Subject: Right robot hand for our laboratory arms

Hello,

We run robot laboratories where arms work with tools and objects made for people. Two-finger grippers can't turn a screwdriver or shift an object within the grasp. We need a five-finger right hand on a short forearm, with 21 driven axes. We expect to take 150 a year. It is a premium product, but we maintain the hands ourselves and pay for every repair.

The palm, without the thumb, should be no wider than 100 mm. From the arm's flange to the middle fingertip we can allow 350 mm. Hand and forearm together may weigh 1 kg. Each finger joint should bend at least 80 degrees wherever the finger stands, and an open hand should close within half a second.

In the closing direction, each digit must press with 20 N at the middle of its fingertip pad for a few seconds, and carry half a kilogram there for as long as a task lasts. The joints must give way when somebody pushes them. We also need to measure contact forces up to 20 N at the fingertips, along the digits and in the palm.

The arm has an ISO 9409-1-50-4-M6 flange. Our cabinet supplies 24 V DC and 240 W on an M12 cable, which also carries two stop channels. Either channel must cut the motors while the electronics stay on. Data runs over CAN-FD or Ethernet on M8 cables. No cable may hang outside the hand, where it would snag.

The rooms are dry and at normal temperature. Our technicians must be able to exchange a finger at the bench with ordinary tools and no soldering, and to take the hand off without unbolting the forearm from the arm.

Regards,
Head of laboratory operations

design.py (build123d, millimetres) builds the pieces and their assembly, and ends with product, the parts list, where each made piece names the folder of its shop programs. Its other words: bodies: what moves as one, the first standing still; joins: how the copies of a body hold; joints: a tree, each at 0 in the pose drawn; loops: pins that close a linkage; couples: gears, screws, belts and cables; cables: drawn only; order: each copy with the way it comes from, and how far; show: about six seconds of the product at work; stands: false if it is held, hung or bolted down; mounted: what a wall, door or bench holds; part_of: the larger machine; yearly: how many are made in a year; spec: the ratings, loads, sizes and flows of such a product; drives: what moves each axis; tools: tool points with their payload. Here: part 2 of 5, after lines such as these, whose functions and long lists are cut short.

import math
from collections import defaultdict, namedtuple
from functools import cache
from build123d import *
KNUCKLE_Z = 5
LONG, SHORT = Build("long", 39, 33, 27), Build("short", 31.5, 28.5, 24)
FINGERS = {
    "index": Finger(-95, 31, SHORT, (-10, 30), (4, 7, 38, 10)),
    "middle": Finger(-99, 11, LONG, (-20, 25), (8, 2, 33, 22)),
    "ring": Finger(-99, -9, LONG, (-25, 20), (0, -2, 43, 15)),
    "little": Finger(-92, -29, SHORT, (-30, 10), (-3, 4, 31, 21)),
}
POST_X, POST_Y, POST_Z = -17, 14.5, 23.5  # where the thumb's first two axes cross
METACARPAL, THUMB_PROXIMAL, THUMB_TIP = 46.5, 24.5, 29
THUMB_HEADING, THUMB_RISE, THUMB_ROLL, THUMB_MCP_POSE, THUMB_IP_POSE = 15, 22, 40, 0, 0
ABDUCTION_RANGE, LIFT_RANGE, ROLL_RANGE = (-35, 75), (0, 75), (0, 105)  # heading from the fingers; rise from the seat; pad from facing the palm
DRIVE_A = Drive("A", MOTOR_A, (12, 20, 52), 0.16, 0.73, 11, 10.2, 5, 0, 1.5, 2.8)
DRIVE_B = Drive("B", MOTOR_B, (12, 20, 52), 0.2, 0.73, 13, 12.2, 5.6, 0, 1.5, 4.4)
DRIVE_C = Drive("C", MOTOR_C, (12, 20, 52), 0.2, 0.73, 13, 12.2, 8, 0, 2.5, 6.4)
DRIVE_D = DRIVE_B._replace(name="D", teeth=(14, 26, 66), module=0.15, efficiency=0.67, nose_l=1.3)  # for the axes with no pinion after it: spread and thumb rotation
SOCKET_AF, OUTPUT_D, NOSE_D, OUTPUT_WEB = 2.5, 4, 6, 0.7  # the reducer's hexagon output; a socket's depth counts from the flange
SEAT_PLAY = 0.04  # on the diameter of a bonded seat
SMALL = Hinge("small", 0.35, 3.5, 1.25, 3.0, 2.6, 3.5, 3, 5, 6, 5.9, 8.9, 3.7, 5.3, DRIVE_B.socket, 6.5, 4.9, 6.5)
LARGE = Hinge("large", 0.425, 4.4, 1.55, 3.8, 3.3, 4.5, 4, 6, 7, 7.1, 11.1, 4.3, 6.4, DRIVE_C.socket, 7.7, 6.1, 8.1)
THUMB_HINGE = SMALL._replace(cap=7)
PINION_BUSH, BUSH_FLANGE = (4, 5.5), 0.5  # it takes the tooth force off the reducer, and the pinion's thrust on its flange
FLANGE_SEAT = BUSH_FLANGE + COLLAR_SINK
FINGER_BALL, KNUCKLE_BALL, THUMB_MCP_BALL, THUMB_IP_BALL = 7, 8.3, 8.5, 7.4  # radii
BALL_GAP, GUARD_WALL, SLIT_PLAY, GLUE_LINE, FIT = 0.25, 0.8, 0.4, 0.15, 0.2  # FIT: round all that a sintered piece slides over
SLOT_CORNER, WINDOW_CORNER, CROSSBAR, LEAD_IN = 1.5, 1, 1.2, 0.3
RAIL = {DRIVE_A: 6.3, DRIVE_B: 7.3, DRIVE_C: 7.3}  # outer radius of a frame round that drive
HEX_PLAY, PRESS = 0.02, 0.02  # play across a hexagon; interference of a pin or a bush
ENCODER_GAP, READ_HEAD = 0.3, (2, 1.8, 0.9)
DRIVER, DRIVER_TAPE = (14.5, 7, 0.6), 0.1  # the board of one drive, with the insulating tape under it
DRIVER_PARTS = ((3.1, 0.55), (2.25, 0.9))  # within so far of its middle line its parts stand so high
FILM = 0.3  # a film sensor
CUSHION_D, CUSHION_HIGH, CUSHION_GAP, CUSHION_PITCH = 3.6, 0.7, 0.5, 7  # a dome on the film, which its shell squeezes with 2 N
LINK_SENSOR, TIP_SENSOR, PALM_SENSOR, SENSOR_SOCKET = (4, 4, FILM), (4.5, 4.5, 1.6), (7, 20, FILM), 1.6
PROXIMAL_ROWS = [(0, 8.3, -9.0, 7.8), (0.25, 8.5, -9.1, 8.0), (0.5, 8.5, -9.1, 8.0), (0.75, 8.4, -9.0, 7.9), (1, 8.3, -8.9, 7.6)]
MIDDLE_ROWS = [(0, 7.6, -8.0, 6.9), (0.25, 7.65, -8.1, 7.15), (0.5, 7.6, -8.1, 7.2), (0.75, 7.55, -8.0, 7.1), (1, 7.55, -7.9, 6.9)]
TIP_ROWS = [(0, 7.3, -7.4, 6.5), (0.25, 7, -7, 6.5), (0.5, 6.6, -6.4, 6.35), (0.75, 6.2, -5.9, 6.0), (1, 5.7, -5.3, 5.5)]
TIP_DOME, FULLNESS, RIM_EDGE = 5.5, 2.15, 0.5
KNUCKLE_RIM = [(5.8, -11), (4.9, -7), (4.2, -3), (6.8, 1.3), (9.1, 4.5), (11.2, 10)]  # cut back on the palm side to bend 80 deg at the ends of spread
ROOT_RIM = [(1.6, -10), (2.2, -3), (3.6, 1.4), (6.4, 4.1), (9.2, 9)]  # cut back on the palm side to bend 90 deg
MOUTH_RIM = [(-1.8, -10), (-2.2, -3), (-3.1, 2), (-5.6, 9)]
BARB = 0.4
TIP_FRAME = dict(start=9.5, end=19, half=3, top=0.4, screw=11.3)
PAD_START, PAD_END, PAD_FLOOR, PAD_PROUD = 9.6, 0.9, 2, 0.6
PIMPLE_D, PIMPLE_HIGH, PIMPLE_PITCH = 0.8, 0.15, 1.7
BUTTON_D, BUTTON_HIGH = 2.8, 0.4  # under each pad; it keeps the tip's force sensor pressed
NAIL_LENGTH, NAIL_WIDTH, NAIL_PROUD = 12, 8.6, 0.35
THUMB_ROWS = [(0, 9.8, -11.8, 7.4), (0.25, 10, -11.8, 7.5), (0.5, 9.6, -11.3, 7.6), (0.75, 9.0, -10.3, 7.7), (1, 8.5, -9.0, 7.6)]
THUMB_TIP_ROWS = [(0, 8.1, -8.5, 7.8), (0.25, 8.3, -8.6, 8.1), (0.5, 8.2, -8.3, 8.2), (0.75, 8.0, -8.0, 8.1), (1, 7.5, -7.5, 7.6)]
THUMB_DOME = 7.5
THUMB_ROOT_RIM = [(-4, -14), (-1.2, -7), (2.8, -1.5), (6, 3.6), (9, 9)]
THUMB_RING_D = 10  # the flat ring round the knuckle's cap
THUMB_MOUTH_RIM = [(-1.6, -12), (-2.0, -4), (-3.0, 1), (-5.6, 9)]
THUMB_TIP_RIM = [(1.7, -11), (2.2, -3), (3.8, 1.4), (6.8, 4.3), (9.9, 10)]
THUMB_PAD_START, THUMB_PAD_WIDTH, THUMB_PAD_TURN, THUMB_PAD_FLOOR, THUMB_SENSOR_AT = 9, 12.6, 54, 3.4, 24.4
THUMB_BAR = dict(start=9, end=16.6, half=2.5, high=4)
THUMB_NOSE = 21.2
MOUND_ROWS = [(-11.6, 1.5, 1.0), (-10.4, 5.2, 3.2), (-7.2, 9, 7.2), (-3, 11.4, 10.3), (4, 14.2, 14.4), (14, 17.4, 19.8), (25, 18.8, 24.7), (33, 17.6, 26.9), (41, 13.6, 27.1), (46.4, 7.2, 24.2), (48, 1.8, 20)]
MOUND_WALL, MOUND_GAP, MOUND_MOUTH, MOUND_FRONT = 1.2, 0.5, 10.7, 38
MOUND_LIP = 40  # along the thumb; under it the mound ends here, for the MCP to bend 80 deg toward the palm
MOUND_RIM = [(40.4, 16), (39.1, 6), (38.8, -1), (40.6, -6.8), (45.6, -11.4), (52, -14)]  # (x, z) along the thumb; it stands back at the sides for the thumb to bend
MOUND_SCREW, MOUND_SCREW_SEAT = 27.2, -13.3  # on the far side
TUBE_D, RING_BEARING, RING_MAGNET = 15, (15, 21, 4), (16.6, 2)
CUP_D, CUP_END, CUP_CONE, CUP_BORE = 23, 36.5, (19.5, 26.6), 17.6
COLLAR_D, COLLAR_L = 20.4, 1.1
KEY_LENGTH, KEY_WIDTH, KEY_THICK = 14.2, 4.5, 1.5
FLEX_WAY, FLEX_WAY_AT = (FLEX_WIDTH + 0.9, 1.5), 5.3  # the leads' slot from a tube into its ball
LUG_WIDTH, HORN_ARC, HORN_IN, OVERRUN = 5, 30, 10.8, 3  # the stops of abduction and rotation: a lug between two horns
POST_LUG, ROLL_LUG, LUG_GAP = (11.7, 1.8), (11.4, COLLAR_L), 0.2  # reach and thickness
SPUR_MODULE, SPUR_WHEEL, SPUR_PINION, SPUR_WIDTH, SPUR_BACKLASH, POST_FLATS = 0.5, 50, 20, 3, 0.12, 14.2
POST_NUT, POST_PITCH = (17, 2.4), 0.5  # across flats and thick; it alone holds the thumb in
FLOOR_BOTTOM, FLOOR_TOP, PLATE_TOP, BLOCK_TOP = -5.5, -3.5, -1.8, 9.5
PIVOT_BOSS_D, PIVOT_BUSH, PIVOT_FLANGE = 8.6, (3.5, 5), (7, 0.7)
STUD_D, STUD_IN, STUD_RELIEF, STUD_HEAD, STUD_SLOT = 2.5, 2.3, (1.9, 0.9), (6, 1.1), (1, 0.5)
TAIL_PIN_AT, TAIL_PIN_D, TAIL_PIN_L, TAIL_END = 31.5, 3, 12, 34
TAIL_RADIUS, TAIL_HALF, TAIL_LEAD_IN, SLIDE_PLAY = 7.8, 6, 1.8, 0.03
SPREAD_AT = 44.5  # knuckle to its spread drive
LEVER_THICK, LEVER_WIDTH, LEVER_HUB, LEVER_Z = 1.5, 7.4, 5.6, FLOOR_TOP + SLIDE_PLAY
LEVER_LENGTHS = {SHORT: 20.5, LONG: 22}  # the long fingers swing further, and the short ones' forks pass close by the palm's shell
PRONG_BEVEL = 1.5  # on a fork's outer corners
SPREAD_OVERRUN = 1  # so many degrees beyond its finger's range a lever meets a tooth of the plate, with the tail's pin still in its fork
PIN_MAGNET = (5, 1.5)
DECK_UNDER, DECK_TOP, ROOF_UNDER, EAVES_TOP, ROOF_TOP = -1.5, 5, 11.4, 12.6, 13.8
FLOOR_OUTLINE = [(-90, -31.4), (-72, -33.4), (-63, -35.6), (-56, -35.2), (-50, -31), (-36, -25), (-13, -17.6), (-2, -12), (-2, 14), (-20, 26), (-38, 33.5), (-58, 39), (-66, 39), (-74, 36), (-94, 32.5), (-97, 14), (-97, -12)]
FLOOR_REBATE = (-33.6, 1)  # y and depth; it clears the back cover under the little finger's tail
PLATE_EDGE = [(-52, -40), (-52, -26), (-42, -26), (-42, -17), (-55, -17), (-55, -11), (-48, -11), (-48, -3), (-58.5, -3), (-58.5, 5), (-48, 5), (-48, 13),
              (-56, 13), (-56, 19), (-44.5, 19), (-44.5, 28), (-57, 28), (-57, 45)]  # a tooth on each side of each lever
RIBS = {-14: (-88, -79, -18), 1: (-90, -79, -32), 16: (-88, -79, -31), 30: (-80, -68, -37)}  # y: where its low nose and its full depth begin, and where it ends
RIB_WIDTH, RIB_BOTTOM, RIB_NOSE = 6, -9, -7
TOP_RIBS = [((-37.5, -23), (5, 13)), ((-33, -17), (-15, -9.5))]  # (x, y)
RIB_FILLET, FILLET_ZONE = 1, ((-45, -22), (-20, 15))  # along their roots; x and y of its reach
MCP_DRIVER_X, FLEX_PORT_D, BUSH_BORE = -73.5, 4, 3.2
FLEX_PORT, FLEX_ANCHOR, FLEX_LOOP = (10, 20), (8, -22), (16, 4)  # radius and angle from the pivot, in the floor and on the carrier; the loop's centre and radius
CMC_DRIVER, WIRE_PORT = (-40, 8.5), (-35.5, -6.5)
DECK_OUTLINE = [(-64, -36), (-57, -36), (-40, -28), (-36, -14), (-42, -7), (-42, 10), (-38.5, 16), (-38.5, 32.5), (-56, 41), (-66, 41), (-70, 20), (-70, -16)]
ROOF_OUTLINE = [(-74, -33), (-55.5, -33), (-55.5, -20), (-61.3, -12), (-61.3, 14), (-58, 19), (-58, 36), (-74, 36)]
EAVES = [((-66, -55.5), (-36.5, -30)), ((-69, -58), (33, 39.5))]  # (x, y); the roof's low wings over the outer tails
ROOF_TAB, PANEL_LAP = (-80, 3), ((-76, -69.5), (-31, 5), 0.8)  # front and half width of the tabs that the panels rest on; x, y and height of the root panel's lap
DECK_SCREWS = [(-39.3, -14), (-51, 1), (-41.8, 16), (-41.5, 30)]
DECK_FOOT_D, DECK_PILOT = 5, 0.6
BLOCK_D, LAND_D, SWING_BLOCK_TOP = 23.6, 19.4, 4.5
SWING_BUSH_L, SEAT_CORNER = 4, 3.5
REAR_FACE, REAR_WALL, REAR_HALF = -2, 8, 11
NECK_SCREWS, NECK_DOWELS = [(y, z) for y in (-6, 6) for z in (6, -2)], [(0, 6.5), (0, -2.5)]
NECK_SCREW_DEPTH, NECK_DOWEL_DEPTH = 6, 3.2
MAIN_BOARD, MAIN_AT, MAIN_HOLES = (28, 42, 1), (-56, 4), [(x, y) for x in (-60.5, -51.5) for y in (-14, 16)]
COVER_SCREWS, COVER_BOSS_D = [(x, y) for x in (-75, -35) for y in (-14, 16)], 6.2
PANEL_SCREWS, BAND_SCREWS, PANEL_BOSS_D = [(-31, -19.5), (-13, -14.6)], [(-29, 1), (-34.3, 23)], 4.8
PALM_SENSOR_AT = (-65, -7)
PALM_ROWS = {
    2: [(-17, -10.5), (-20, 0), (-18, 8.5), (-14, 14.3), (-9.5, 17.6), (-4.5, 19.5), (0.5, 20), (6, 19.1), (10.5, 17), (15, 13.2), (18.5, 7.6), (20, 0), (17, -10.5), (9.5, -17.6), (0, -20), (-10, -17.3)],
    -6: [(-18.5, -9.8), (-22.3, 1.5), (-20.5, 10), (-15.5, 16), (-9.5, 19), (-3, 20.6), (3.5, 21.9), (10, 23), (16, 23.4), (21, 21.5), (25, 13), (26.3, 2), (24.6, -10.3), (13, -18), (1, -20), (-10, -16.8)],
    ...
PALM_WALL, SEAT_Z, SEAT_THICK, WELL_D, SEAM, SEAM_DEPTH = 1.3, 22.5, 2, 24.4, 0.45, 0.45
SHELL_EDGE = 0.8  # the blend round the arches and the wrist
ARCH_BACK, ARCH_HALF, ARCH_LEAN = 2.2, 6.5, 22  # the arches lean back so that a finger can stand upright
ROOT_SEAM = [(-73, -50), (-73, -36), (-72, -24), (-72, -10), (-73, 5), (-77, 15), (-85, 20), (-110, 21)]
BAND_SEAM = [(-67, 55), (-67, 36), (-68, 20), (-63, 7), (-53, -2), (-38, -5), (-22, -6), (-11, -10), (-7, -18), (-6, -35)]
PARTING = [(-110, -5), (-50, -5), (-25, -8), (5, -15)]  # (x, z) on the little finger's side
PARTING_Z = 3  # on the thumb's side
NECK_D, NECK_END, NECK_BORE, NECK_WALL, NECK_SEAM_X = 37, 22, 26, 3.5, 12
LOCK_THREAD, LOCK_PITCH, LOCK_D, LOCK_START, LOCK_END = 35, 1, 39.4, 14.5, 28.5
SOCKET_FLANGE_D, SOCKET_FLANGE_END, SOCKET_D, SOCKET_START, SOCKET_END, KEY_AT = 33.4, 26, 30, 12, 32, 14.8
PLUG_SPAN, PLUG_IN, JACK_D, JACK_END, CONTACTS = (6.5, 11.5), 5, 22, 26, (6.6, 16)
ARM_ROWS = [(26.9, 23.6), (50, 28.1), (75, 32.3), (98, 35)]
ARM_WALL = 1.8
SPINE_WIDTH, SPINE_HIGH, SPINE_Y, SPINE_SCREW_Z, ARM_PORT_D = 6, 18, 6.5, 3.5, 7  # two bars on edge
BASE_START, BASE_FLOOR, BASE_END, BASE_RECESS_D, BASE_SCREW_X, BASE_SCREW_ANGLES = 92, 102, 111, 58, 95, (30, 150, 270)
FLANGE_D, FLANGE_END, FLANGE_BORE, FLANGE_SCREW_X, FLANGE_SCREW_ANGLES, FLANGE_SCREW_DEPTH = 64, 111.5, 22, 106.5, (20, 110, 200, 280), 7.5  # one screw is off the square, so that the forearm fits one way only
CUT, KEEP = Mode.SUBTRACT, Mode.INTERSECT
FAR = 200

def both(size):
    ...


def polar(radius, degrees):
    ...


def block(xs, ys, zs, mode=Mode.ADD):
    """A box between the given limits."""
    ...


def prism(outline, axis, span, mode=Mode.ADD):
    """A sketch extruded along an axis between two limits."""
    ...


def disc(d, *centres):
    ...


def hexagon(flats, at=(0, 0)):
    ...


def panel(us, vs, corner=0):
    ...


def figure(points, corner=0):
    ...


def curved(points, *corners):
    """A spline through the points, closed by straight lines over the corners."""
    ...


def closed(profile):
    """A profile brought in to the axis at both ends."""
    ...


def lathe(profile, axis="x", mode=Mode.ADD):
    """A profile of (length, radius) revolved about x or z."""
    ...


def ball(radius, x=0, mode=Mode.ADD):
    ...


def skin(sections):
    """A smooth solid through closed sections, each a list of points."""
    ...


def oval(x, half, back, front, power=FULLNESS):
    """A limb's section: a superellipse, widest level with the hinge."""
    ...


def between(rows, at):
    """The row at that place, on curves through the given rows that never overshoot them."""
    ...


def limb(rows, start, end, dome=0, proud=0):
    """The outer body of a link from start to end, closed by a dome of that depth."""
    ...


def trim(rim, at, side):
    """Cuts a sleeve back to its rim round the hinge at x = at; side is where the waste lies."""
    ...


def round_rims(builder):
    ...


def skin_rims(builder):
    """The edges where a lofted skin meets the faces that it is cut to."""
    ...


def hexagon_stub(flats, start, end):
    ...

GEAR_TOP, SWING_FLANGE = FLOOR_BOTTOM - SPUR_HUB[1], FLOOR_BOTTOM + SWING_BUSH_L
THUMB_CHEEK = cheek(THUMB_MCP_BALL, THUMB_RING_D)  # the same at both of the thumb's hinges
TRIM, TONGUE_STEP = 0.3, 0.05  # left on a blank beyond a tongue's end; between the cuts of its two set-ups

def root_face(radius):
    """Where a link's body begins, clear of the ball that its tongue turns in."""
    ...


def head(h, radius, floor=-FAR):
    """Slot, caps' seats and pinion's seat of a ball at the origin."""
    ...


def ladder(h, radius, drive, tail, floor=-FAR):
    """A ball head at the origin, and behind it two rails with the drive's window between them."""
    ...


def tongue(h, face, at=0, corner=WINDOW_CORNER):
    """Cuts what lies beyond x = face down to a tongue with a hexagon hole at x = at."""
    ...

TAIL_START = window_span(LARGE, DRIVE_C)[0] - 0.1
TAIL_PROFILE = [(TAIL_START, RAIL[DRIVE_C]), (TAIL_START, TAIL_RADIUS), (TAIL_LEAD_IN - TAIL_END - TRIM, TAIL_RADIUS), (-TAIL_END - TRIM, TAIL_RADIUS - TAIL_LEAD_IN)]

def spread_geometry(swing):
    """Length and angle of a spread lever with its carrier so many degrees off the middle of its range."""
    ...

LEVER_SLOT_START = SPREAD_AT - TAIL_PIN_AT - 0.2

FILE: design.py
def lever_outline(build):
    side = [(0, LEVER_HUB / 2), (LEVER_HUB, LEVER_WIDTH / 2), (LEVER_LENGTHS[build], LEVER_WIDTH / 2)]
    with BuildSketch() as sketch:
        Circle(LEVER_HUB / 2)
        add(figure([*((x, -y) for x, y in side), *side[::-1]]))
        chamfer(sketch.vertices().group_by(Axis.X)[-1], PRONG_BEVEL)
    return sketch.sketch


def lever_slot(build):
    """It is open at the front, so that a finger slides straight in."""
    with BuildSketch() as sketch:
        SlotCenterPoint((LEVER_LENGTHS[build], 0), (LEVER_SLOT_START, 0), TAIL_PIN_D + 0.05)
    return sketch.sketch


def lever_mouth(build):
    mouth, half = LEVER_LENGTHS[build], TAIL_PIN_D / 2
    return figure([(mouth - LEAD_IN, -half), (mouth + 1, -half - LEAD_IN - 1), (mouth + 1, half + LEAD_IN + 1), (mouth - LEAD_IN, half)])


def spread_lever(build):
    with BuildPart() as lever:
        prism(lever_outline(build), "z", (0, LEVER_THICK))
        for waste in (lever_slot(build), lever_mouth(build), hexagon(SOCKET_AF + HEX_PLAY)):
            prism(waste, "z", (0, LEVER_THICK), CUT)
    return lever.part


def make_spread_lever():
    return spread_lever(SHORT)


def make_spread_lever_long():
    return spread_lever(LONG)


DRIVE_PIN_L, ROLL_PIN_L = 6, 4


def make_drive_pin():
    return hexagon_stub(SOCKET_AF, 0, DRIVE_PIN_L)


def make_roll_pin():
    return hexagon_stub(SOCKET_AF, 0, ROLL_PIN_L)


# ---------------------------------------------------------------- thumb
def tube_head(h, radius, drive, profile):
    """A ball head at the origin on a tube that takes the drive from behind."""
    with BuildPart() as tube:
        lathe([(0, 0), *profile, (profile[-1][0], 0)])
        ball(radius)
        head(h, radius)
        prism(disc(drive.box_d + SEAT_PLAY), "x", (-FAR, -h.wall_back), CUT)
        prism(flex_way(), "x", (-h.wall_back - 1, 0), CUT)
    return tube.part


def flex_way():
    with BuildSketch() as sketch:
        with Locations((0, -FLEX_WAY_AT)):
            SlotOverall(*FLEX_WAY)
    return sketch.sketch


def lug_waste(core, corner):
    """What is milled off a turned flange to leave a collar that wide, with a stop's lug toward +y."""
    with BuildSketch() as kept:
        Circle(core / 2)
        add(panel((0, 20), both(LUG_WIDTH / 2)))
        fillet([v for v in kept.vertices() if 0 < v.X < core / 2], corner)
    with BuildSketch() as waste:
        Circle(15)
        add(kept.sketch, mode=CUT)
    return waste.sketch


def horns(outside, sweep):
    """The two stops of a lug whose middle sweeps between these angles."""
    gap = math.degrees(math.asin(LUG_WIDTH / 2 / HORN_IN)) + OVERRUN
    with BuildSketch() as sketch:
        for start, way in ((min(sweep) - gap, -1), (max(sweep) + gap, 1)):
            add(figure([(0, 0), polar(outside, start), polar(outside, start + way * HORN_ARC)]))
        Circle(outside / 2, mode=KEEP)
        Circle(HORN_IN, mode=CUT)
    return sketch.sketch


NUT_SEAT = GEAR_TOP - SPUR_WIDTH - POST_Z
POST_END, POST_SEAT, POST_FLATS_END = NUT_SEAT - POST_NUT[1] - 0.1, BLOCK_TOP - POST_Z, FLOOR_BOTTOM + 0.2 - POST_Z
POST_THREAD_END = NUT_SEAT + 2 * POST_PITCH
POST_COLLAR, POST_COLLAR_D = (POST_SEAT + LUG_GAP, POST_SEAT + LUG_GAP + POST_LUG[1]), 17
POST_PROFILE = [(0, LARGE.waist), (-LARGE.wall_front, LARGE.waist), (-LARGE.wall_front - 1.1, TUBE_D / 2), (POST_COLLAR[1], TUBE_D / 2), (POST_COLLAR[1], POST_LUG[0]), (POST_COLLAR[0], POST_LUG[0]),
                (POST_COLLAR[0], TUBE_D / 2 + 0.8), (POST_SEAT, TUBE_D / 2 + 0.8), (POST_SEAT, TUBE_D / 2), (POST_END + LEAD_IN, TUBE_D / 2), (POST_END, TUBE_D / 2 - LEAD_IN)]


def make_thumb_post():
    with BuildPart() as post:
        add(tube_head(LARGE, KNUCKLE_BALL, DRIVE_C, POST_PROFILE))
        prism(lug_waste(POST_COLLAR_D, 2), "x", POST_COLLAR, CUT)
        for side in (1, -1):
            block((-FAR, POST_FLATS_END), (side * POST_FLATS / 2, side * FAR), both(FAR), CUT)
    return post.part


def make_post_nut():
    with BuildPart() as part:
        prism(hexagon(POST_NUT[0]), "z", (0, POST_NUT[1]))
        prism(disc(TUBE_D), "z", both(FAR), CUT)
    return part.part


ROLL_FLANGE = root_face(KNUCKLE_BALL) + CROSSBAR + DRIVE_D.motor.length + DRIVE_D.box_l  # front of the roll drive's reducer
ROLL_END = ROLL_FLANGE + DRIVE_D.nose_l + 0.05 - METACARPAL
COLLAR_BACK = CUP_END - METACARPAL
ROLL_COLLAR = (COLLAR_BACK + LUG_GAP, COLLAR_BACK + LUG_GAP + COLLAR_L)
ROLL_PROFILE = [(0, THUMB_CHEEK - 0.2), (-SMALL.wall_front, THUMB_CHEEK - 0.2), (-SMALL.wall_front - 1.3, TUBE_D / 2), (ROLL_COLLAR[1], TUBE_D / 2), (ROLL_COLLAR[1], ROLL_LUG[0]), (ROLL_COLLAR[0], ROLL_LUG[0]),
                (ROLL_COLLAR[0], TUBE_D / 2 + 0.8), (COLLAR_BACK, TUBE_D / 2 + 0.8), (COLLAR_BACK, TUBE_D / 2), (ROLL_END + LEAD_IN, TUBE_D / 2), (ROLL_END, TUBE_D / 2 - LEAD_IN)]


def make_thumb_carrier():
    """Carries the thumb's MCP drive, and rolls in the metacarpal's two bearings."""
    with BuildPart() as carrier:
        add(tube_head(THUMB_HINGE, THUMB_MCP_BALL, DRIVE_B, ROLL_PROFILE))
        prism(lug_waste(COLLAR_D, 1), "x", ROLL_COLLAR, CUT)
        for side in (1, -1):
            block(both(THUMB_RING_D / 2 + 0.2), (side * THUMB_CHEEK, side * FAR), both(FAR), CUT)
        block((-FAR, ROLL_END + KEY_THICK), both(FAR), both(KEY_WIDTH / 2 + HEX_PLAY), CUT)
    return carrier.part


def make_roll_key():
    with BuildPart() as key:
        block(both(KEY_LENGTH / 2), both(KEY_WIDTH / 2), (0, KEY_THICK))
        prism(hexagon(SOCKET_AF + HEX_PLAY), "z", (0, KEY_THICK), CUT)
    return key.part


META_PROFILE = [(CUP_END, CUP_D / 2), (CUP_CONE[1], CUP_D / 2), (CUP_CONE[0], TUBE_D / 2), (-LARGE.hub - TRIM, TUBE_D / 2)]
CUP_FLOOR, HORN_END = CUP_END - 2 * RING_BEARING[2], CUP_END + LUG_GAP + ROLL_LUG[1]
ROLL_COIL_AT = METACARPAL + ROLL_END + 0.1  # the rotation's coil is wound on the carrier's end
META_BORE = [(CUP_END, HORN_IN), (CUP_END - LEAD_IN, RING_BEARING[1] / 2), (CUP_FLOOR, RING_BEARING[1] / 2), (CUP_FLOOR, CUP_BORE / 2 + 0.8),
             (CUP_FLOOR - 0.6, CUP_BORE / 2), (ROLL_COIL_AT, CUP_BORE / 2), (ROLL_COIL_AT, TUBE_D / 2 + 0.4), (ROLL_COIL_AT - 0.35, TUBE_D / 2 + 0.4),
             (ROLL_COIL_AT - 0.35, (DRIVE_D.box_d + SEAT_PLAY) / 2), (root_face(KNUCKLE_BALL) + CROSSBAR, (DRIVE_D.box_d + SEAT_PLAY) / 2)]
META_FLAT, META_FLAT_END = DRIVE_D.box_flats / 2, 22.8
META_PORT, META_SOCKET_AT = (4, ROLL_COIL_AT + 1.6), 19.8  # width and end of the slot by which the coil's lead comes out underneath; its socket on the reducer
META_HEAD_AT, META_HEAD_D = CUP_FLOOR - 1.6, 3
META_SEAT, META_SEAT_END = 9.7, CUP_FLOOR - 0.7  # the flat under the mound's force sensor
MOUND_SENSOR_AT = META_SEAT_END - FIT - LINK_SENSOR[0] / 2
ROLL_SWEEP = [180 + angle for angle in ROLL_RANGE]  # of the carrier's lug, from the metacarpal's y toward its z
META_WINDOW = 4  # half the width of the windows that the drive's flats look out of


def metacarpal_window(end):
    return panel((META_BORE[-1][0], end), both(META_WINDOW), WINDOW_CORNER)


def metacarpal_port():
    return panel((CUP_CONE[0] - 3, META_PORT[1]), both(META_PORT[0] / 2), WINDOW_CORNER)


def make_metacarpal():
    with BuildPart() as frame:
        lathe([(CUP_END, 0), *META_PROFILE, (META_PROFILE[-1][0], 0)])
        lathe([(CUP_END, 0), *META_BORE, (META_BORE[-1][0], 0)], mode=CUT)
        prism(horns(CUP_D, ROLL_SWEEP), "x", (CUP_END, HORN_END))
        for side, end in ((1, META_FLAT_END), (-1, CUP_CONE[0])):
            block((-FAR, end), both(FAR), (side * META_FLAT, side * FAR), CUT)
            prism(metacarpal_window(end), "z", (0, side * META_FLAT), CUT)
        prism(metacarpal_port(), "z", (-FAR, 0), CUT)
        block((-FAR, META_SEAT_END), (META_SEAT, FAR), both(FAR), CUT)
        tongue(LARGE, root_face(KNUCKLE_BALL))
        prism(disc(META_HEAD_D, (META_HEAD_AT, 0)), "z", (0, FAR), CUT)
        prism(disc(2, (0, MOUND_SCREW)), "y", (-FAR, 0), CUT)
    return frame.part


def make_thumb_bar():
    b = THUMB_BAR
    with BuildPart() as bar:
        block((-SMALL.hub - TRIM, THUMB_PROXIMAL + SMALL.hub + TRIM), both(b["half"]), both(b["high"]))
        tongue(SMALL, b["start"], 0, corner=0)
        tongue(SMALL, b["end"], THUMB_PROXIMAL, corner=0)
    return bar.part


def make_thumb_tip_frame():
    """Its ball is at the origin, and the thumb's tip lies toward -x."""
    with BuildPart() as frame:
        add(ladder(THUMB_HINGE, THUMB_IP_BALL, DRIVE_A, -THUMB_NOSE))
    return frame.part


# ================================================================ sleeves, tips and pads
def drive_room(drive):
    """Section (y, z) that a drive, its board and its sensor take in a sleeve."""
    flat = drive.box_flats / 2
    board = flat + DRIVER[2]
    side = [(DRIVER[1] / 2 + FIT, 0), (DRIVER[1] / 2 + FIT, -board - FIT), *((y + FIT, -board - high - FIT) for y, high in DRIVER_PARTS)]
    with BuildSketch() as sketch:
        with Locations((0, 0), (0, FIT)):
            Circle(drive.box_d / 2 + FIT)
        add(figure([*((-y, z) for y, z in side), *side[::-1]]))
        add(panel(both(LINK_SENSOR[1] / 2 + FIT), (0, flat + FILM + CUSHION_GAP)))
    return sketch.sketch


def rail_room(drive):
    """The sensor's cushion draws a sleeve against the back of the rails; all its play lies on the side of the palm."""
    with BuildSketch() as sketch:
        Circle(RAIL[drive] + FIT)
        add(panel(both(FAR), (-SMALL.flat, SMALL.flat + 2 * FIT)), mode=KEEP)
    return sketch.sketch


def hinge_room(h, radius, at):
    """Room for a joint's ball, and the notches through which its caps go in."""
    ball(radius + BALL_GAP, at, CUT)
    prism(disc(h.cap + 2 * FIT, (0, at)), "y", both(FAR), CUT)


def barbs(drive, at, way=1):
    """Two barbs that catch before the rails' shoulder as a sleeve slides toward the ball at x = at."""
    back, r = at + way * (0.35 - SMALL.wall_front), RAIL[drive]
    for side in (1, -1):
        prism(figure([(back, side * (r + 0.3)), (back, side * (r - BARB)), (back + 0.3 * way, side * (r - BARB)), (back + 1.5 * way, side * (r + 0.3))]), "z", both(1.2))


def sleeve(rows, length, root, root_ball, rim, drive):
    with BuildPart() as tube:
        add(limb(rows, 0, length))
        trim(rim, 0, -1)
        trim(MOUTH_RIM, length, 1)
        round_rims(tube)
        prism(drive_room(drive), "x", (0, length), CUT)
        prism(rail_room(drive), "x", (root_face(root_ball) - FIT, length), CUT)
        barbs(drive, length)
        hinge_room(root, root_ball, 0)
        hinge_room(SMALL, FINGER_BALL, length)
    return tube.part


def make_proximal_sleeve_long():
    return sleeve(PROXIMAL_ROWS, LONG.proximal, LARGE, KNUCKLE_BALL, KNUCKLE_RIM, DRIVE_B)


def make_proximal_sleeve_short():
    return sleeve(PROXIMAL_ROWS, SHORT.proximal, LARGE, KNUCKLE_BALL, KNUCKLE_RIM, DRIVE_B)


def make_middle_sleeve_long():
    return sleeve(MIDDLE_ROWS, LONG.middle, SMALL, FINGER_BALL, ROOT_RIM, DRIVE_A)


def make_middle_sleeve_short():
    return sleeve(MIDDLE_ROWS, SHORT.middle, SMALL, FINGER_BALL, ROOT_RIM, DRIVE_A)


def ellipse(start, end, width):
    with BuildSketch() as sketch:
        with Locations(((start + end) / 2, 0)):
            Ellipse((end - start) / 2, width / 2)
    return sketch.sketch


def saddle(length):
    """The room of a finger's pad: a trough across the tip, which leaves an oval on its skin."""
    start, end, rim = PAD_START, length - PAD_END, TIP_ROWS[1][3]
    front, rear = TIP_SENSOR_AT + 3, TIP_SENSOR_AT - 2.4
    with BuildSketch() as sketch:
        with BuildLine():
            Line((PAD_FLOOR, rear), (PAD_FLOOR, front))
            Spline((PAD_FLOOR, front), (rim, end + 1.5), tangents=[(0, 1), (1, 0.3)])
            Polyline((rim, end + 1.5), (rim + 4, end + 2.7), (rim + 4, start - 0.6), (rim, start))
            Spline((rim, start), (PAD_FLOOR, rear), tangents=[(-1, 0.15), (0, 1)])
        make_face()
    with BuildPart() as room:
        prism(sketch.sketch, "y", both(10))
    return room.part


def thumb_pocket(turn=0):
    with BuildPart() as room:
        extrude(Rot(turn, 0, 0) * Pos(0, 0, THUMB_PAD_FLOOR) * ellipse(THUMB_PAD_START, THUMB_TIP - PAD_END, THUMB_PAD_WIDTH), 10)
    return room.part


def nail(rows, length, dome, width):
    with BuildPart() as plate:
        add(limb(rows, 1, length, dome, NAIL_PROUD))
        prism(ellipse(length - NAIL_LENGTH, length - 1, width), "z", (-FAR, -2), KEEP)
    return plate.part


def buttoned(room, sensor_at, floor):
    """A pad's room with the button under it, which bears on the middle of the sensor's face, in front of the socket's step."""
    radius = (BUTTON_D ** 2 / 4 + BUTTON_HIGH ** 2) / (2 * BUTTON_HIGH)
    with BuildPart() as seat:
        with Locations((sensor_at + SENSOR_SOCKET / 2, 0, floor - BUTTON_HIGH + radius)):
            Sphere(radius)
        block(both(FAR), both(FAR), (floor, FAR), CUT)
        add(room)
    return seat.part


def pad(rows, length, dome, start, width, room, turn=0):
    """An oval of the tip's own surface, with its pimples; it lies pad up."""
    surface = limb(rows, 1, length, dome, PAD_PROUD).rotate(Axis.X, -turn)
    end = length - PAD_END
    middle, reach = (start + end) / 2, (end - start) / 2
    spots = [(middle + PIMPLE_PITCH * (i + j % 2 / 2), 0.8 * PIMPLE_PITCH * j) for i in range(-6, 7) for j in range(-4, 5)]
    spots = [(x, y) for x, y in spots if math.hypot((x - middle) / (reach - 0.9), y / (width / 2 - 0.7)) < 1]
    face = surface.faces().sort_by(SortBy.AREA)[-1]
    hits = [max(face.find_intersection_points(Axis((x, y, 0), (0, 0, 1))), key=lambda hit: hit[0].Z) for x, y in spots]
    with BuildPart() as cushion:
        add(surface)
        add(room, mode=KEEP)
        with Locations(*(point - normal * math.copysign(PIMPLE_D / 2 - PIMPLE_HIGH, normal.Z) for point, normal in hits)):
            Sphere(PIMPLE_D / 2)
    return cushion.part


TIP_SENSOR_AT, PIMPLE_FIELD = 16.3, 11.4
TIP_SCREW_SEAT = -4.4


def tip_shell(length):
    t = TIP_FRAME
    with BuildPart() as shell:
        add(limb(TIP_ROWS, 1, length, TIP_DOME))
        trim(ROOT_RIM, 0, -1)
        round_rims(shell)
        add(nail(TIP_ROWS, length, TIP_DOME, NAIL_WIDTH))
        hinge_room(SMALL, FINGER_BALL, 0)
        block((0, t["start"] - 1), both(t["half"] + FIT), (-SMALL.neck - 1, SMALL.neck + FIT), CUT)
        block((0, t["end"] + FIT), both(t["half"] + FIT), (-SMALL.neck, t["top"] + 0.7), CUT)
        add(saddle(length), mode=CUT)
        prism(panel((TIP_SENSOR_AT - 4, t["end"] + FIT), both(2.5)), "z", (0, FAR), CUT)
        prism(disc(1.9, (t["screw"], 0)), "z", (-FAR, 0), CUT)
        prism(disc(3.6, (t["screw"], 0)), "z", (-FAR, TIP_SCREW_SEAT), CUT)
    return shell.part


def make_tip_shell_long():
    return tip_shell(LONG.tip)


def make_tip_shell_short():
    return tip_shell(SHORT.tip)


def finger_pad_room(length):
    return buttoned(saddle(length), TIP_SENSOR_AT, PAD_FLOOR)


def make_finger_pad_long():
    return pad(TIP_ROWS, LONG.tip, TIP_DOME, PAD_START, PIMPLE_FIELD, finger_pad_room(LONG.tip))


def make_finger_pad_short():
    return pad(TIP_ROWS, SHORT.tip, TIP_DOME, PAD_START, PIMPLE_FIELD, finger_pad_room(SHORT.tip))


THUMB_DRIVER_Z = -1.3


def make_thumb_sleeve():
    """It floats on its bar between the two balls, and bears on the link's sensor."""
    b, parts = THUMB_BAR, DRIVER_PARTS[-1][1]
    with BuildPart() as tube:
        add(limb(THUMB_ROWS, THUMB_ROOT_RIM[0][0], THUMB_PROXIMAL))
        trim(THUMB_ROOT_RIM, 0, -1)
        trim(THUMB_MOUTH_RIM, THUMB_PROXIMAL, 1)
        round_rims(tube)
        prism(disc(2 * (THUMB_MCP_BALL + BALL_GAP) - 0.1), "x", (-FAR, 0), CUT)
        prism(disc(THUMB_RING_D + 0.4), "y", both(FAR), CUT)
        hinge_room(THUMB_HINGE, THUMB_MCP_BALL, 0)
        hinge_room(THUMB_HINGE, THUMB_IP_BALL, THUMB_PROXIMAL)
        block((0, THUMB_PROXIMAL), both(b["half"] + FIT), (-b["high"], b["high"] + FILM + CUSHION_GAP), CUT)
        board, low, high = -b["half"] - DRIVER[2] - FIT, THUMB_DRIVER_Z - DRIVER[0] / 2 - FIT, THUMB_DRIVER_Z + DRIVER[0] / 2 + FIT
        prism(figure([(-1, low), (board - 0.6, low), (board - parts, low + 0.6), (board - parts, high - 1.5), (board - 0.3, high), (-1, high)]), "x", (-FAR, b["end"]), CUT)
        block((0, THUMB_PROXIMAL), (-b["half"] - 1.5, -1), (-b["high"] - 1, 0), CUT)
    return tube.part


THUMB_CORE = RAIL[DRIVE_A] + FIT + 0.8  # radius under the thumb's pad, where a film sensor lines its seat


def thumb_core(film=0):
    with BuildPart() as core:
        lathe([(0, 0), (0, THUMB_CORE), (THUMB_NOSE + FIT, THUMB_CORE), (THUMB_NOSE + 1, THUMB_CORE - 0.8), (THUMB_NOSE + 1, 0)])
        prism(disc(2 * (THUMB_CORE + film)), "x", (0, THUMB_NOSE + FIT))
    return core.part


def thumb_film():
    with BuildPart() as film:
        add(thumb_core(FILM))
        add(thumb_core(), mode=CUT)
        add(thumb_pocket(), mode=KEEP)
    return film.part


def make_thumb_tip_shell():
    with BuildPart() as shell:
        add(limb(THUMB_TIP_ROWS, 1, THUMB_TIP, THUMB_DOME))
        trim(THUMB_TIP_RIM, 0, -1)
        round_rims(shell)
        add(nail(THUMB_TIP_ROWS, THUMB_TIP, THUMB_DOME, NAIL_WIDTH + 1.5))
        add(thumb_pocket(THUMB_PAD_TURN).cut(thumb_core()), mode=CUT)
        prism(drive_room(DRIVE_A), "x", (0, THUMB_NOSE + FIT), CUT)
        prism(rail_room(DRIVE_A), "x", (0, THUMB_NOSE + FIT), CUT)
        barbs(DRIVE_A, 0, -1)
        hinge_room(THUMB_HINGE, THUMB_IP_BALL, 0)
        with Locations(Rot(THUMB_PAD_TURN, 0, 0) * Pos(THUMB_SENSOR_AT, 0, THUMB_PAD_FLOOR - TIP_SENSOR[2])):
            Box(4.9, 4.9, TIP_SENSOR[2] + 0.1, align=(Align.CENTER, Align.CENTER, Align.MIN), mode=CUT)
        with Locations(Rot(THUMB_PAD_TURN, 0, 0) * Pos(THUMB_NOSE, 0, THUMB_PAD_FLOOR - TIP_SENSOR[2])):
            Box(1.5, 3, THUMB_CORE, align=(Align.MIN, Align.CENTER, Align.MIN), mode=CUT)  # for both sensors' leads
    return shell.part


def thumb_pad_room():
    return buttoned(thumb_pocket(), THUMB_SENSOR_AT, THUMB_PAD_FLOOR)


def make_thumb_pad():
    with BuildPart() as cushion:
        add(pad(THUMB_TIP_ROWS, THUMB_TIP, THUMB_DOME, THUMB_PAD_START, THUMB_PAD_WIDTH, thumb_pad_room(), THUMB_PAD_TURN))
        add(thumb_core(FILM), mode=CUT)
    return cushion.part

def mound_body(wall=0):
    """The mound's outside, or with a wall the room in it; x runs along the seat from the post, z up from the pivot."""
    seat = SEAT_Z + MOUND_GAP - POST_Z
    steps = [0]
    for a, b in zip(MOUND_ROWS, MOUND_ROWS[1:]):
        steps.append(steps[-1] + math.dist(a[:2], b[:2]))
    rows = [between([(s, *row) for s, row in zip(steps, MOUND_ROWS)], steps[-1] * k / 19)[1:] for k in range(20)]
    first, last = rows[0][0], rows[-1][0]
    squeeze = lambda x: x + wall * (first + last - 2 * x) / (last - first)
    return skin([[(squeeze(x), y, z + seat) for _, y, z in oval(x, max(half - wall, 0.5), -4, max(high - wall, 0.5), 2.4)] for x, half, high in rows])


def make_thumb_mound():
    """The shell over the thumb's root. It is drawn level with its seat, about the pivot."""
    seat, along = SEAT_Z + MOUND_GAP - POST_Z, Rot(0, -THUMB_RISE, 0)
    with BuildPart() as seats:  # it is screwed to one, and bears on its sensor by the other
        block((MOUND_SCREW - 2.6, MOUND_SCREW + 2.6), (-FAR, -CUP_D / 2), both(2.6))
        block((MOUND_SENSOR_AT - 2, MOUND_SENSOR_AT + 2), (META_SEAT + FILM + CUSHION_GAP, FAR), both(2.2))
    with BuildPart() as bosses:
        add(seats.part)
        block((CUP_END - 3.5, FAR), both(FAR), (3, FAR))
        block((MOUND_FRONT, FAR), both(FAR), both(FAR))
    with BuildPart() as inside:
        prism(disc(CUP_D + 2 * FIT), "x", (CUP_END, MOUND_FRONT))  # for the stop's horns and lug
        block(both(FAR), both(FAR), (0.75 * CUP_D / 2, FAR), CUT)
        with Locations(Rot(180 + THUMB_ROLL, 0, 0)):  # the lug's way in, on the far side
            block((CUP_END, FAR), (0, ROLL_LUG[0] + FIT), both(LUG_WIDTH / 2 + 0.7))
        block((MOUND_LIP, FAR), both(FAR), (-FAR, 2))  # for the bent thumb
        lathe(closed([(CUP_CONE[0], TUBE_D / 2 + FIT), (CUP_CONE[1], CUP_D / 2 + FIT), (CUP_END + FIT, CUP_D / 2 + FIT), (CUP_END + FIT, MOUND_MOUTH), (FAR, MOUND_MOUTH)]))
        add(seats.part, mode=CUT)
        prism(disc(2.3, (0, MOUND_SCREW)), "y", (-FAR, 0))
        prism(disc(4.4, (0, MOUND_SCREW)), "y", (-FAR, MOUND_SCREW_SEAT))
    with BuildPart() as mouth:
        rim = [(z, x) for x, z in MOUND_RIM]
        prism(curved(rim, (rim[0][0], rim[-1][1])), "y", both(30))
    with BuildPart() as notch:  # room for the post as the thumb lifts
        prism(disc(TUBE_D + 0.8), "z", (-FAR, 0))
        ball(KNUCKLE_BALL + 0.3)
    with BuildPart() as mound:
        add(mound_body())
        add(along * mouth.part, mode=CUT)
        fillet(max(skin_rims(mound), key=lambda edge: edge.length), RIM_EDGE)
        add(mound_body(MOUND_WALL).cut(along * bosses.part), mode=CUT)
        block(both(FAR), both(FAR), (-FAR, seat), CUT)
        add(along * inside.part, mode=CUT)
        add(Rot(0, LIFT_RANGE[1], 0) * notch.part, mode=CUT)
    return mound.part


# ================================================================ palm frame and deck
def spread_centre(finger):
    u, v = polar(SPREAD_AT, -sum(finger.spread_range) / 2)
    return (finger.x + u, finger.y + v)


KNUCKLES = [(f.x, f.y) for f in FINGERS.values()]
SPREAD_CENTRES = [spread_centre(f) for f in FINGERS.values()]
FLEX_PORTS = [tuple(Vector(f.x, f.y) + Vector(polar(FLEX_PORT[0], -sum(f.spread_range) / 2 - math.copysign(FLEX_PORT[1], f.y))))[:2] for f in FINGERS.values()]  # toward the middle of the hand
POST = (POST_X, POST_Y)
SWING_CENTRE = (POST_X, POST_Y - SPUR_MODULE * (SPUR_WHEEL + SPUR_PINION) / 2)
LAND = (FLOOR_BOTTOM + RING_BEARING[2], BLOCK_TOP - RING_BEARING[2])  # the post's bearings bear on it from below and from above
POST_HEAD_Z = sum(LAND) / 2
DECK_SWING, DECK_SOLE = 2 * (TAIL_END + 0.3), PLATE_TOP - DECK_PILOT  # the circle that a carrier's tail needs; the level of the deck's feet
POST_SWEEP, HORN_TOP = [90 - heading for heading in ABDUCTION_RANGE], POST_Z + POST_COLLAR[1]  # of the post's lug, from x toward y
MAGNET_POCKET_D = PIN_MAGNET[0] + 0.6
HEAD_REACH = PIN_MAGNET[0] / 2 + ENCODER_GAP + READ_HEAD[2]


def square_seat(drive, *centres):
    with BuildSketch() as sketch:
        with Locations(*centres):
            RectangleRounded(drive.box_flats + SEAT_PLAY, drive.box_flats + SEAT_PLAY, SEAT_CORNER)
    return sketch.sketch


def rib_outline(y, start):
    with BuildSketch() as sketch:
        SlotCenterPoint(((start + RIBS[y][-1]) / 2, y), (start + RIB_WIDTH / 2, y), RIB_WIDTH)
    return sketch.sketch


def round_inside(radius=2.5):
    """Gives a sketch's inside corners the radius that a mill leaves."""
    offset(amount=radius)
    offset(amount=-radius)


def floor_plan():
    with BuildSketch() as sketch:
        add(figure(FLOOR_OUTLINE))
        add(disc(PIVOT_BOSS_D, *KNUCKLES))
        add(disc(BLOCK_D, POST))
        round_inside()
    return sketch.sketch


def lever_stops(finger):
    """Where a finger's lever lies at its two end stops."""
    low, high = finger.spread_range
    turn = spread_geometry((high - low) / 2 + SPREAD_OVERRUN)[1]
    return [Pos(spread_centre(finger)) * Rot(0, 0, 180 - (low + high) / 2 + angle) for angle in both(turn)]


def plate_plan():
    """The flanks of its teeth are the end stops of spread."""
    with BuildSketch() as sketch:
        add(figure([*PLATE_EDGE, (10, PLATE_EDGE[-1][1]), (10, PLATE_EDGE[0][1])]))
        round_inside()
        for f in FINGERS.values():
            for stop in lever_stops(f):
                add(stop * lever_outline(f.build), mode=CUT)
        add(floor_plan(), mode=KEEP)
    return sketch.sketch


def tower_plan():
    """The thumb post's bearing block, and the wall that the neck is screwed to."""
    with BuildSketch() as sketch:
        add(disc(BLOCK_D, POST))
        add(panel((REAR_FACE - REAR_WALL, REAR_FACE), both(REAR_HALF)))
        round_inside()
    return sketch.sketch


def swing_block_plan():
    with BuildSketch() as sketch:
        add(tower_plan())
        add(panel((SWING_CENTRE[0] - 8, REAR_FACE), (SWING_CENTRE[1] - 9, POST_Y - 6), 2))
        for xs, ys in TOP_RIBS:
            add(panel(xs, ys, 1.5))
        round_inside(2)
    return sketch.sketch


def encoder_windows():
    with BuildSketch() as sketch:
        add(disc(MAGNET_POCKET_D, *SPREAD_CENTRES))
        for x, y in SPREAD_CENTRES:
            add(panel((x, x + HEAD_REACH), (y - 2.1, y + 2.1), 1))
    return sketch.sketch


def post_horns():
    return Pos(POST) * horns(BLOCK_D, POST_SWEEP)


def make_palm_frame():
    with BuildPart() as roots:
        prism(swing_block_plan(), "z", (FLOOR_TOP, SWING_BLOCK_TOP))
        block(both(FAR), both(FAR), (FLOOR_TOP, PLATE_TOP))
        fillet(roots.faces().filter_by(Plane.XY).group_by(Axis.Z)[1][0].inner_wires()[0].edges(), RIB_FILLET)
        block(*FILLET_ZONE, (PLATE_TOP, FAR), KEEP)
    with BuildPart() as frame:
        prism(floor_plan(), "z", (FLOOR_BOTTOM, FLOOR_TOP))
        prism(plate_plan(), "z", (FLOOR_TOP, PLATE_TOP))
        prism(tower_plan(), "z", (PLATE_TOP, BLOCK_TOP))
        prism(post_horns(), "z", (BLOCK_TOP, HORN_TOP))
        prism(swing_block_plan(), "z", (PLATE_TOP, SWING_BLOCK_TOP))
        add(roots.part)
        for y, (nose, start, _) in RIBS.items():
            prism(rib_outline(y, start), "z", (RIB_BOTTOM, FLOOR_BOTTOM))
            prism(rib_outline(y, nose), "z", (RIB_NOSE, FLOOR_BOTTOM))
        block(both(FAR), (-FAR, FLOOR_REBATE[0]), (-FAR, FLOOR_BOTTOM + FLOOR_REBATE[1]), CUT)
        # knuckle pivots
        prism(disc(PIVOT_BUSH[1], *KNUCKLES), "z", both(FAR), CUT)
        prism(disc(FLEX_PORT_D, *FLEX_PORTS, WIRE_PORT), "z", both(FAR), CUT)
        # spread encoders
        prism(encoder_windows(), "z", both(FAR), CUT)
        # thumb post and its drive
        prism(disc(LAND_D, POST), "z", both(FAR), CUT)
        for span in ((-FAR, LAND[0]), (LAND[1], FAR)):
            prism(disc(RING_BEARING[1], POST), "z", span, CUT)
        prism(square_seat(DRIVE_C, SWING_CENTRE), "z", (SWING_FLANGE, FAR), CUT)
        prism(disc(PINION_BUSH[1], SWING_CENTRE), "z", both(FAR), CUT)
        prism(disc(LARGE.flange, SWING_CENTRE), "z", (-FAR, FLOOR_BOTTOM + FLANGE_SEAT), CUT)
        prism(disc(META_HEAD_D, (POST_HEAD_Z, POST_X)), "y", (POST_Y, FAR), CUT)
        # screws and dowels
        prism(disc(2, *DECK_SCREWS, *COVER_SCREWS), "z", both(FAR), CUT)
        prism(disc(2, *MAIN_HOLES), "z", (-FAR, FLOOR_TOP), CUT)  # the rear two end blind, under the plate's teeth
        prism(disc(2.5, *PANEL_SCREWS, *BAND_SCREWS), "z", both(FAR), CUT)
        prism(disc(2.5, *NECK_SCREWS), "x", (REAR_FACE - NECK_SCREW_DEPTH, 0), CUT)
        prism(disc(DECK_FOOT_D + 0.1, *DECK_SCREWS), "z", (DECK_SOLE, FAR), CUT)
        prism(disc(2 - PRESS, *NECK_DOWELS), "x", (REAR_FACE - NECK_DOWEL_DEPTH - 1, 0), CUT)
    return frame.part


def roof_plan():
    front, half = ROOF_TAB
    with BuildSketch() as sketch:
        add(figure(ROOF_OUTLINE, 0.5))
        for _, y in KNUCKLES:
            add(panel((front, ROOF_OUTLINE[0][0] + 3), (y - half, y + half), 1))
        round_inside()
    return sketch.sketch


def eaves_plan():
    with BuildSketch() as sketch:
        add(figure(ROOF_OUTLINE, 0.5))
        for xs, ys in EAVES:
            add(panel(xs, ys, 1))
        round_inside()
    return sketch.sketch


def make_deck():
    """Carries the four spread drives; its roof holds the carriers' tails down, and bears the palm's panels."""
    with BuildPart() as deck:
        prism(figure(DECK_OUTLINE, 1.5), "z", (DECK_UNDER, DECK_TOP))
        prism(roof_plan(), "z", (DECK_UNDER, ROOF_TOP))
        prism(eaves_plan(), "z", (DECK_UNDER, EAVES_TOP))
        prism(disc(DECK_FOOT_D, *DECK_SCREWS), "z", (DECK_SOLE, DECK_TOP))
        prism(disc(DECK_SWING, *KNUCKLES), "z", (-FAR, ROOF_UNDER), CUT)
        prism(square_seat(DRIVE_D, *SPREAD_CENTRES), "z", (DECK_UNDER + DRIVE_D.nose_l, FAR), CUT)
        prism(disc(NOSE_D, *SPREAD_CENTRES), "z", both(FAR), CUT)
        prism(disc(2.2, *DECK_SCREWS), "z", both(FAR), CUT)
    return deck.part


# ================================================================ palm shells
PALM_TABLE = [(-x, *(v for point in points for v in point)) for x, points in PALM_ROWS.items()]
PALM_STATIONS = [2 - 5.4 * k for k in range(21)]


def palm_ring(x):
    reach = min(4, PALM_STATIONS[0] - x, x - PALM_STATIONS[-1] + 1)
    row = [sum(values) / 5 for values in zip(*(between(PALM_TABLE, reach * k / 2 - x)[1:] for k in range(-2, 3)))]
    points = list(zip(row[0::2], row[1::2]))
    return [Vector(x, *p) for p in points[-2:] + points[:-2]]


@cache
def palm_body(wall=0):
    """The palm's outside, or the body that lies a wall inside it."""
    sections = []
    for x in PALM_STATIONS:
        ring, ahead, behind = palm_ring(x), palm_ring(x - 1), palm_ring(min(x + 1, PALM_STATIONS[0]))
        points = []
        for k, p in enumerate(ring):
            way = (ring[(k + 1) % len(ring)] - p).normalized() + (p - ring[k - 1]).normalized()
            inward = Vector(0, way.Z, -way.Y).normalized()
            slope = (ahead[k] - behind[k]).dot(inward) / (ahead[k].X - behind[k].X)
            points.append(p + inward * wall * math.hypot(1, slope) + Vector(wall * ((x == PALM_STATIONS[0]) - (x == PALM_STATIONS[-1])), 0, 0))
        sections.append(points)
    return skin(sections)


def beside(points, distance):
    """A line of points moved sideways by that distance."""
    ways = [Vector(points[min(k + 1, len(points) - 1)]) - Vector(points[max(k - 1, 0)]) for k in range(len(points))]
    return [(x - distance * w.Y / w.length, y + distance * w.X / w.length) for (x, y), w in zip(points, ways)]


def seam_strip(points):
    left, right = beside(points, SEAM / 2), beside(points, -SEAM / 2)
    with BuildSketch() as sketch:
        with BuildLine():
            Spline(*left)
            Line(left[-1], right[-1])
            Spline(*right)
            Line(right[0], left[0])
        make_face()
    return sketch.sketch


def root_zone():
    return curved(ROOT_SEAM, (ROOT_SEAM[-1][0], ROOT_SEAM[0][1]))


def band_zone():
    return curved(BAND_SEAM, (10, BAND_SEAM[-1][1]), (10, BAND_SEAM[0][1]))


@cache
def back_zone():
    with BuildPart() as zone:
        prism(figure([*((z, x) for x, z in PARTING), (-60, PARTING[-1][0]), (-60, PARTING[0][0])]), "y", (-FAR, 0))
        block((PARTING[0][0], PARTING[-1][0]), (0, FAR), (-60, PARTING_Z))
    return zone.part


def arch_outline():
    """Plan of all that lies before the palm's front edge, which steps from knuckle to knuckle."""
    edge = [(x + ARCH_BACK, y + k * ARCH_HALF) for x, y in sorted(KNUCKLES, key=lambda k: k[1]) for k in (-1, 1)]
    with BuildSketch() as sketch:
        add(figure([(edge[0][0], -60), *edge[1:-1], (edge[-1][0], 60), (-130, 60), (-130, -60)]))
        fillet([v for v in sketch.vertices() if abs(v.Y) < 50 and not 0 < v.Y + 5 < 12], 3)
    return sketch.sketch


@cache
def palm_hollow():
    with BuildPart() as solids:
        block(both(FAR), both(FAR), (SEAT_Z - SEAT_THICK, FAR))
        prism(disc(PANEL_BOSS_D, *PANEL_SCREWS, *BAND_SCREWS), "z", (PARTING_Z + 1, FAR))
        prism(disc(COVER_BOSS_D, *COVER_SCREWS), "z", (-FAR, RIB_BOTTOM))
        x, y = PALM_SENSOR_AT
        block((x - PALM_SENSOR[0] / 2, x + PALM_SENSOR[0] / 2), (y - PALM_SENSOR[1] / 2, y + PALM_SENSOR[1] / 2), (ROOF_TOP + FILM + CUSHION_GAP, FAR))
        block(*PANEL_LAP[:2], (ROOF_TOP, FAR))
        for _, y in KNUCKLES:
            block((ROOF_TAB[0], PANEL_LAP[0][1]), (y - ROOF_TAB[1], y + ROOF_TAB[1]), (ROOF_TOP, FAR))
    with BuildPart() as tail_room:
        lathe(closed([(TAIL_START + FIT, TAIL_RADIUS + 0.15), *((x, r + 0.15) for x, r in TAIL_PROFILE[2:])]))
    with BuildPart() as front:
        prism(arch_outline(), "z", (-FAR, KNUCKLE_Z))
        extrude(Pos(0, 0, KNUCKLE_Z) * arch_outline(), 20, dir=Vector(math.tan(math.radians(ARCH_LEAN)), 0, 1).normalized())
    with BuildPart() as shell:
        add(palm_body())
        add(front.part, mode=CUT)
        fillet(skin_rims(shell), SHELL_EDGE)
        add(palm_body(PALM_WALL).cut(solids.part), mode=CUT)
        block(both(FAR), both(FAR), (SEAT_Z, FAR), CUT)
        prism(disc(NECK_D + 2 * FIT), "x", (REAR_FACE - FIT, FAR), CUT)
        block((ROOF_TAB[0] - 1, ROOF_OUTLINE[1][0]), (ROOF_OUTLINE[0][1] - FIT, ROOF_OUTLINE[-1][1] + FIT), (DECK_TOP, ROOF_TOP - 0.6), CUT)
        prism(roof_plan(), "z", (DECK_TOP, ROOF_TOP), CUT)
        for f, end in ((FINGERS["index"], 0), (FINGERS["little"], 1)):  # room for the outer tails
            add(Pos(f.x, f.y, KNUCKLE_Z) * Rot(0, 0, 180 - f.spread_range[end]) * tail_room.part, mode=CUT)
    return shell.part


@cache
def palm_front():
    with BuildPart() as strips:
        for seam in (ROOT_SEAM, BAND_SEAM):
            prism(seam_strip(seam), "z", both(40))
    with BuildPart() as shell:
        add(palm_hollow())
        add(back_zone(), mode=CUT)
        add(strips.part.cut(palm_body(SEAM_DEPTH)), mode=CUT)
        prism(disc(PANEL_BOSS_D, *PANEL_SCREWS, *BAND_SCREWS), "z", (PLATE_TOP, PARTING_Z + 1))
        prism(disc(1.75, *PANEL_SCREWS, *BAND_SCREWS), "z", (PLATE_TOP, PLATE_TOP + 7), CUT)
    return shell.part


@cache
def root_room():
    """The root panel's share of the palm: it laps under the palm panel, on the deck's roof."""
    xs, ys, high = PANEL_LAP
    with BuildPart() as zone:
        prism(root_zone(), "z", both(40))
        block(xs, ys, (DECK_TOP, ROOF_TOP + high))
    return zone.part


def make_root_panel():
    with BuildPart() as shell:
        add(palm_front())
        add(root_room(), mode=KEEP)
    return shell.part


def make_palm_panel():
    with BuildPart() as shell:
        add(palm_front())
        add(root_room(), mode=CUT)
        prism(band_zone(), "z", both(40), CUT)
    return shell.part


def make_heel_band():
    with BuildPart() as shell:
        add(palm_front())
        prism(band_zone(), "z", both(40), KEEP)
        prism(disc(WELL_D, POST), "z", (BLOCK_TOP + 2, FAR), CUT)
        prism(Pos(POST) * disc(WELL_D, *(polar(2.5, 180 - a) for a in (ABDUCTION_RANGE[0], THUMB_HEADING, ABDUCTION_RANGE[1]))), "z", (SEAT_Z - 1.1, FAR), CUT)
    return shell.part


COVER_SEAT = RIB_BOTTOM - 1.2


def make_back_cover():
    with BuildPart() as shell:
        add(palm_hollow())
        add(back_zone(), mode=KEEP)
        prism(disc(2.3, *COVER_SCREWS), "z", both(FAR), CUT)
        prism(disc(4.4, *COVER_SCREWS), "z", (-FAR, COVER_SEAT), CUT)
        prism(disc(STUD_HEAD[0] + 3 * FIT, *KNUCKLES), "z", both(FAR), CUT)
    return shell.part


# ================================================================ wrist and forearm
NECK_PROFILE = [(REAR_FACE, NECK_D / 2 - 0.5), (REAR_FACE + 0.5, NECK_D / 2), (LOCK_START - 0.6, NECK_D / 2), (LOCK_START - 0.2, NECK_D / 2 - 0.4), (LOCK_START - 0.2, LOCK_THREAD / 2 - 0.8),
                (LOCK_START + 1.8, LOCK_THREAD / 2 - 0.8), (LOCK_START + 1.8, LOCK_THREAD / 2), (NECK_END - 0.7, LOCK_THREAD / 2), (NECK_END, LOCK_THREAD / 2 - 0.7)]
NECK_INSIDE = [(NECK_END, NECK_BORE / 2 + LEAD_IN), (NECK_END - LEAD_IN, NECK_BORE / 2), (PLUG_SPAN[0], NECK_BORE / 2), (PLUG_SPAN[0], NECK_BORE / 2 - 1), (REAR_FACE + NECK_WALL, NECK_BORE / 2 - 1)]
LOCK_PROFILE = [(LOCK_START, LOCK_D / 2 - 0.6), (LOCK_START + 0.6, LOCK_D / 2), (LOCK_END - 0.4, LOCK_D / 2), (LOCK_END, LOCK_D / 2 - 0.4)]
LOCK_INSIDE = [(LOCK_START, LOCK_THREAD / 2 + 0.3), (LOCK_START + 0.3, LOCK_THREAD / 2), (NECK_END, LOCK_THREAD / 2), (NECK_END, LOCK_THREAD / 2 + 0.2), (SOCKET_FLANGE_END, LOCK_THREAD / 2 + 0.2),
               (SOCKET_FLANGE_END, SOCKET_D / 2 + 0.1), (LOCK_END, SOCKET_D / 2 + 0.1)]
SOCKET_PROFILE = [(SOCKET_START, NECK_BORE / 2 - 0.5), (SOCKET_START + 0.5, NECK_BORE / 2 - 0.025), (NECK_END, NECK_BORE / 2 - 0.025), (NECK_END, SOCKET_FLANGE_D / 2), (SOCKET_FLANGE_END, SOCKET_FLANGE_D / 2),
                  (SOCKET_FLANGE_END, SOCKET_D / 2), (SOCKET_END - 0.5, SOCKET_D / 2), (SOCKET_END, SOCKET_D / 2 - 0.5)]
SOCKET_INSIDE = [(SOCKET_START, JACK_D / 2 + LEAD_IN), (SOCKET_START + LEAD_IN, JACK_D / 2), (JACK_END, JACK_D / 2), (JACK_END, JACK_D / 2 - 0.6), (JACK_END + 3.2, JACK_D / 2 - 0.6)]
SPINE_DOWELS, NECK_SEAM = [(y, 0) for y in both(SPINE_Y)], ((NECK_SEAM_X - 0.2, NECK_SEAM_X + 0.2), NECK_D / 2 - 0.2)
ARM_END, ARM_RADIUS = ARM_ROWS[-1]
BASE_SEAT = ARM_RADIUS - ARM_WALL - 1
BASE_PROFILE = [(BASE_START, BASE_SEAT - 0.6), (BASE_START + 0.5, BASE_SEAT - 0.1), (ARM_END, BASE_SEAT - 0.1), (ARM_END, ARM_RADIUS), (BASE_END - 0.5, ARM_RADIUS), (BASE_END, ARM_RADIUS - 0.5)]
BASE_RECESS = [(BASE_START, BASE_RECESS_D / 2), (ARM_END, BASE_RECESS_D / 2)]
BASE_BORE = [(BASE_END, FLANGE_D / 2 + 0.5), (BASE_END - 0.5, FLANGE_D / 2), (BASE_FLOOR, FLANGE_D / 2)]
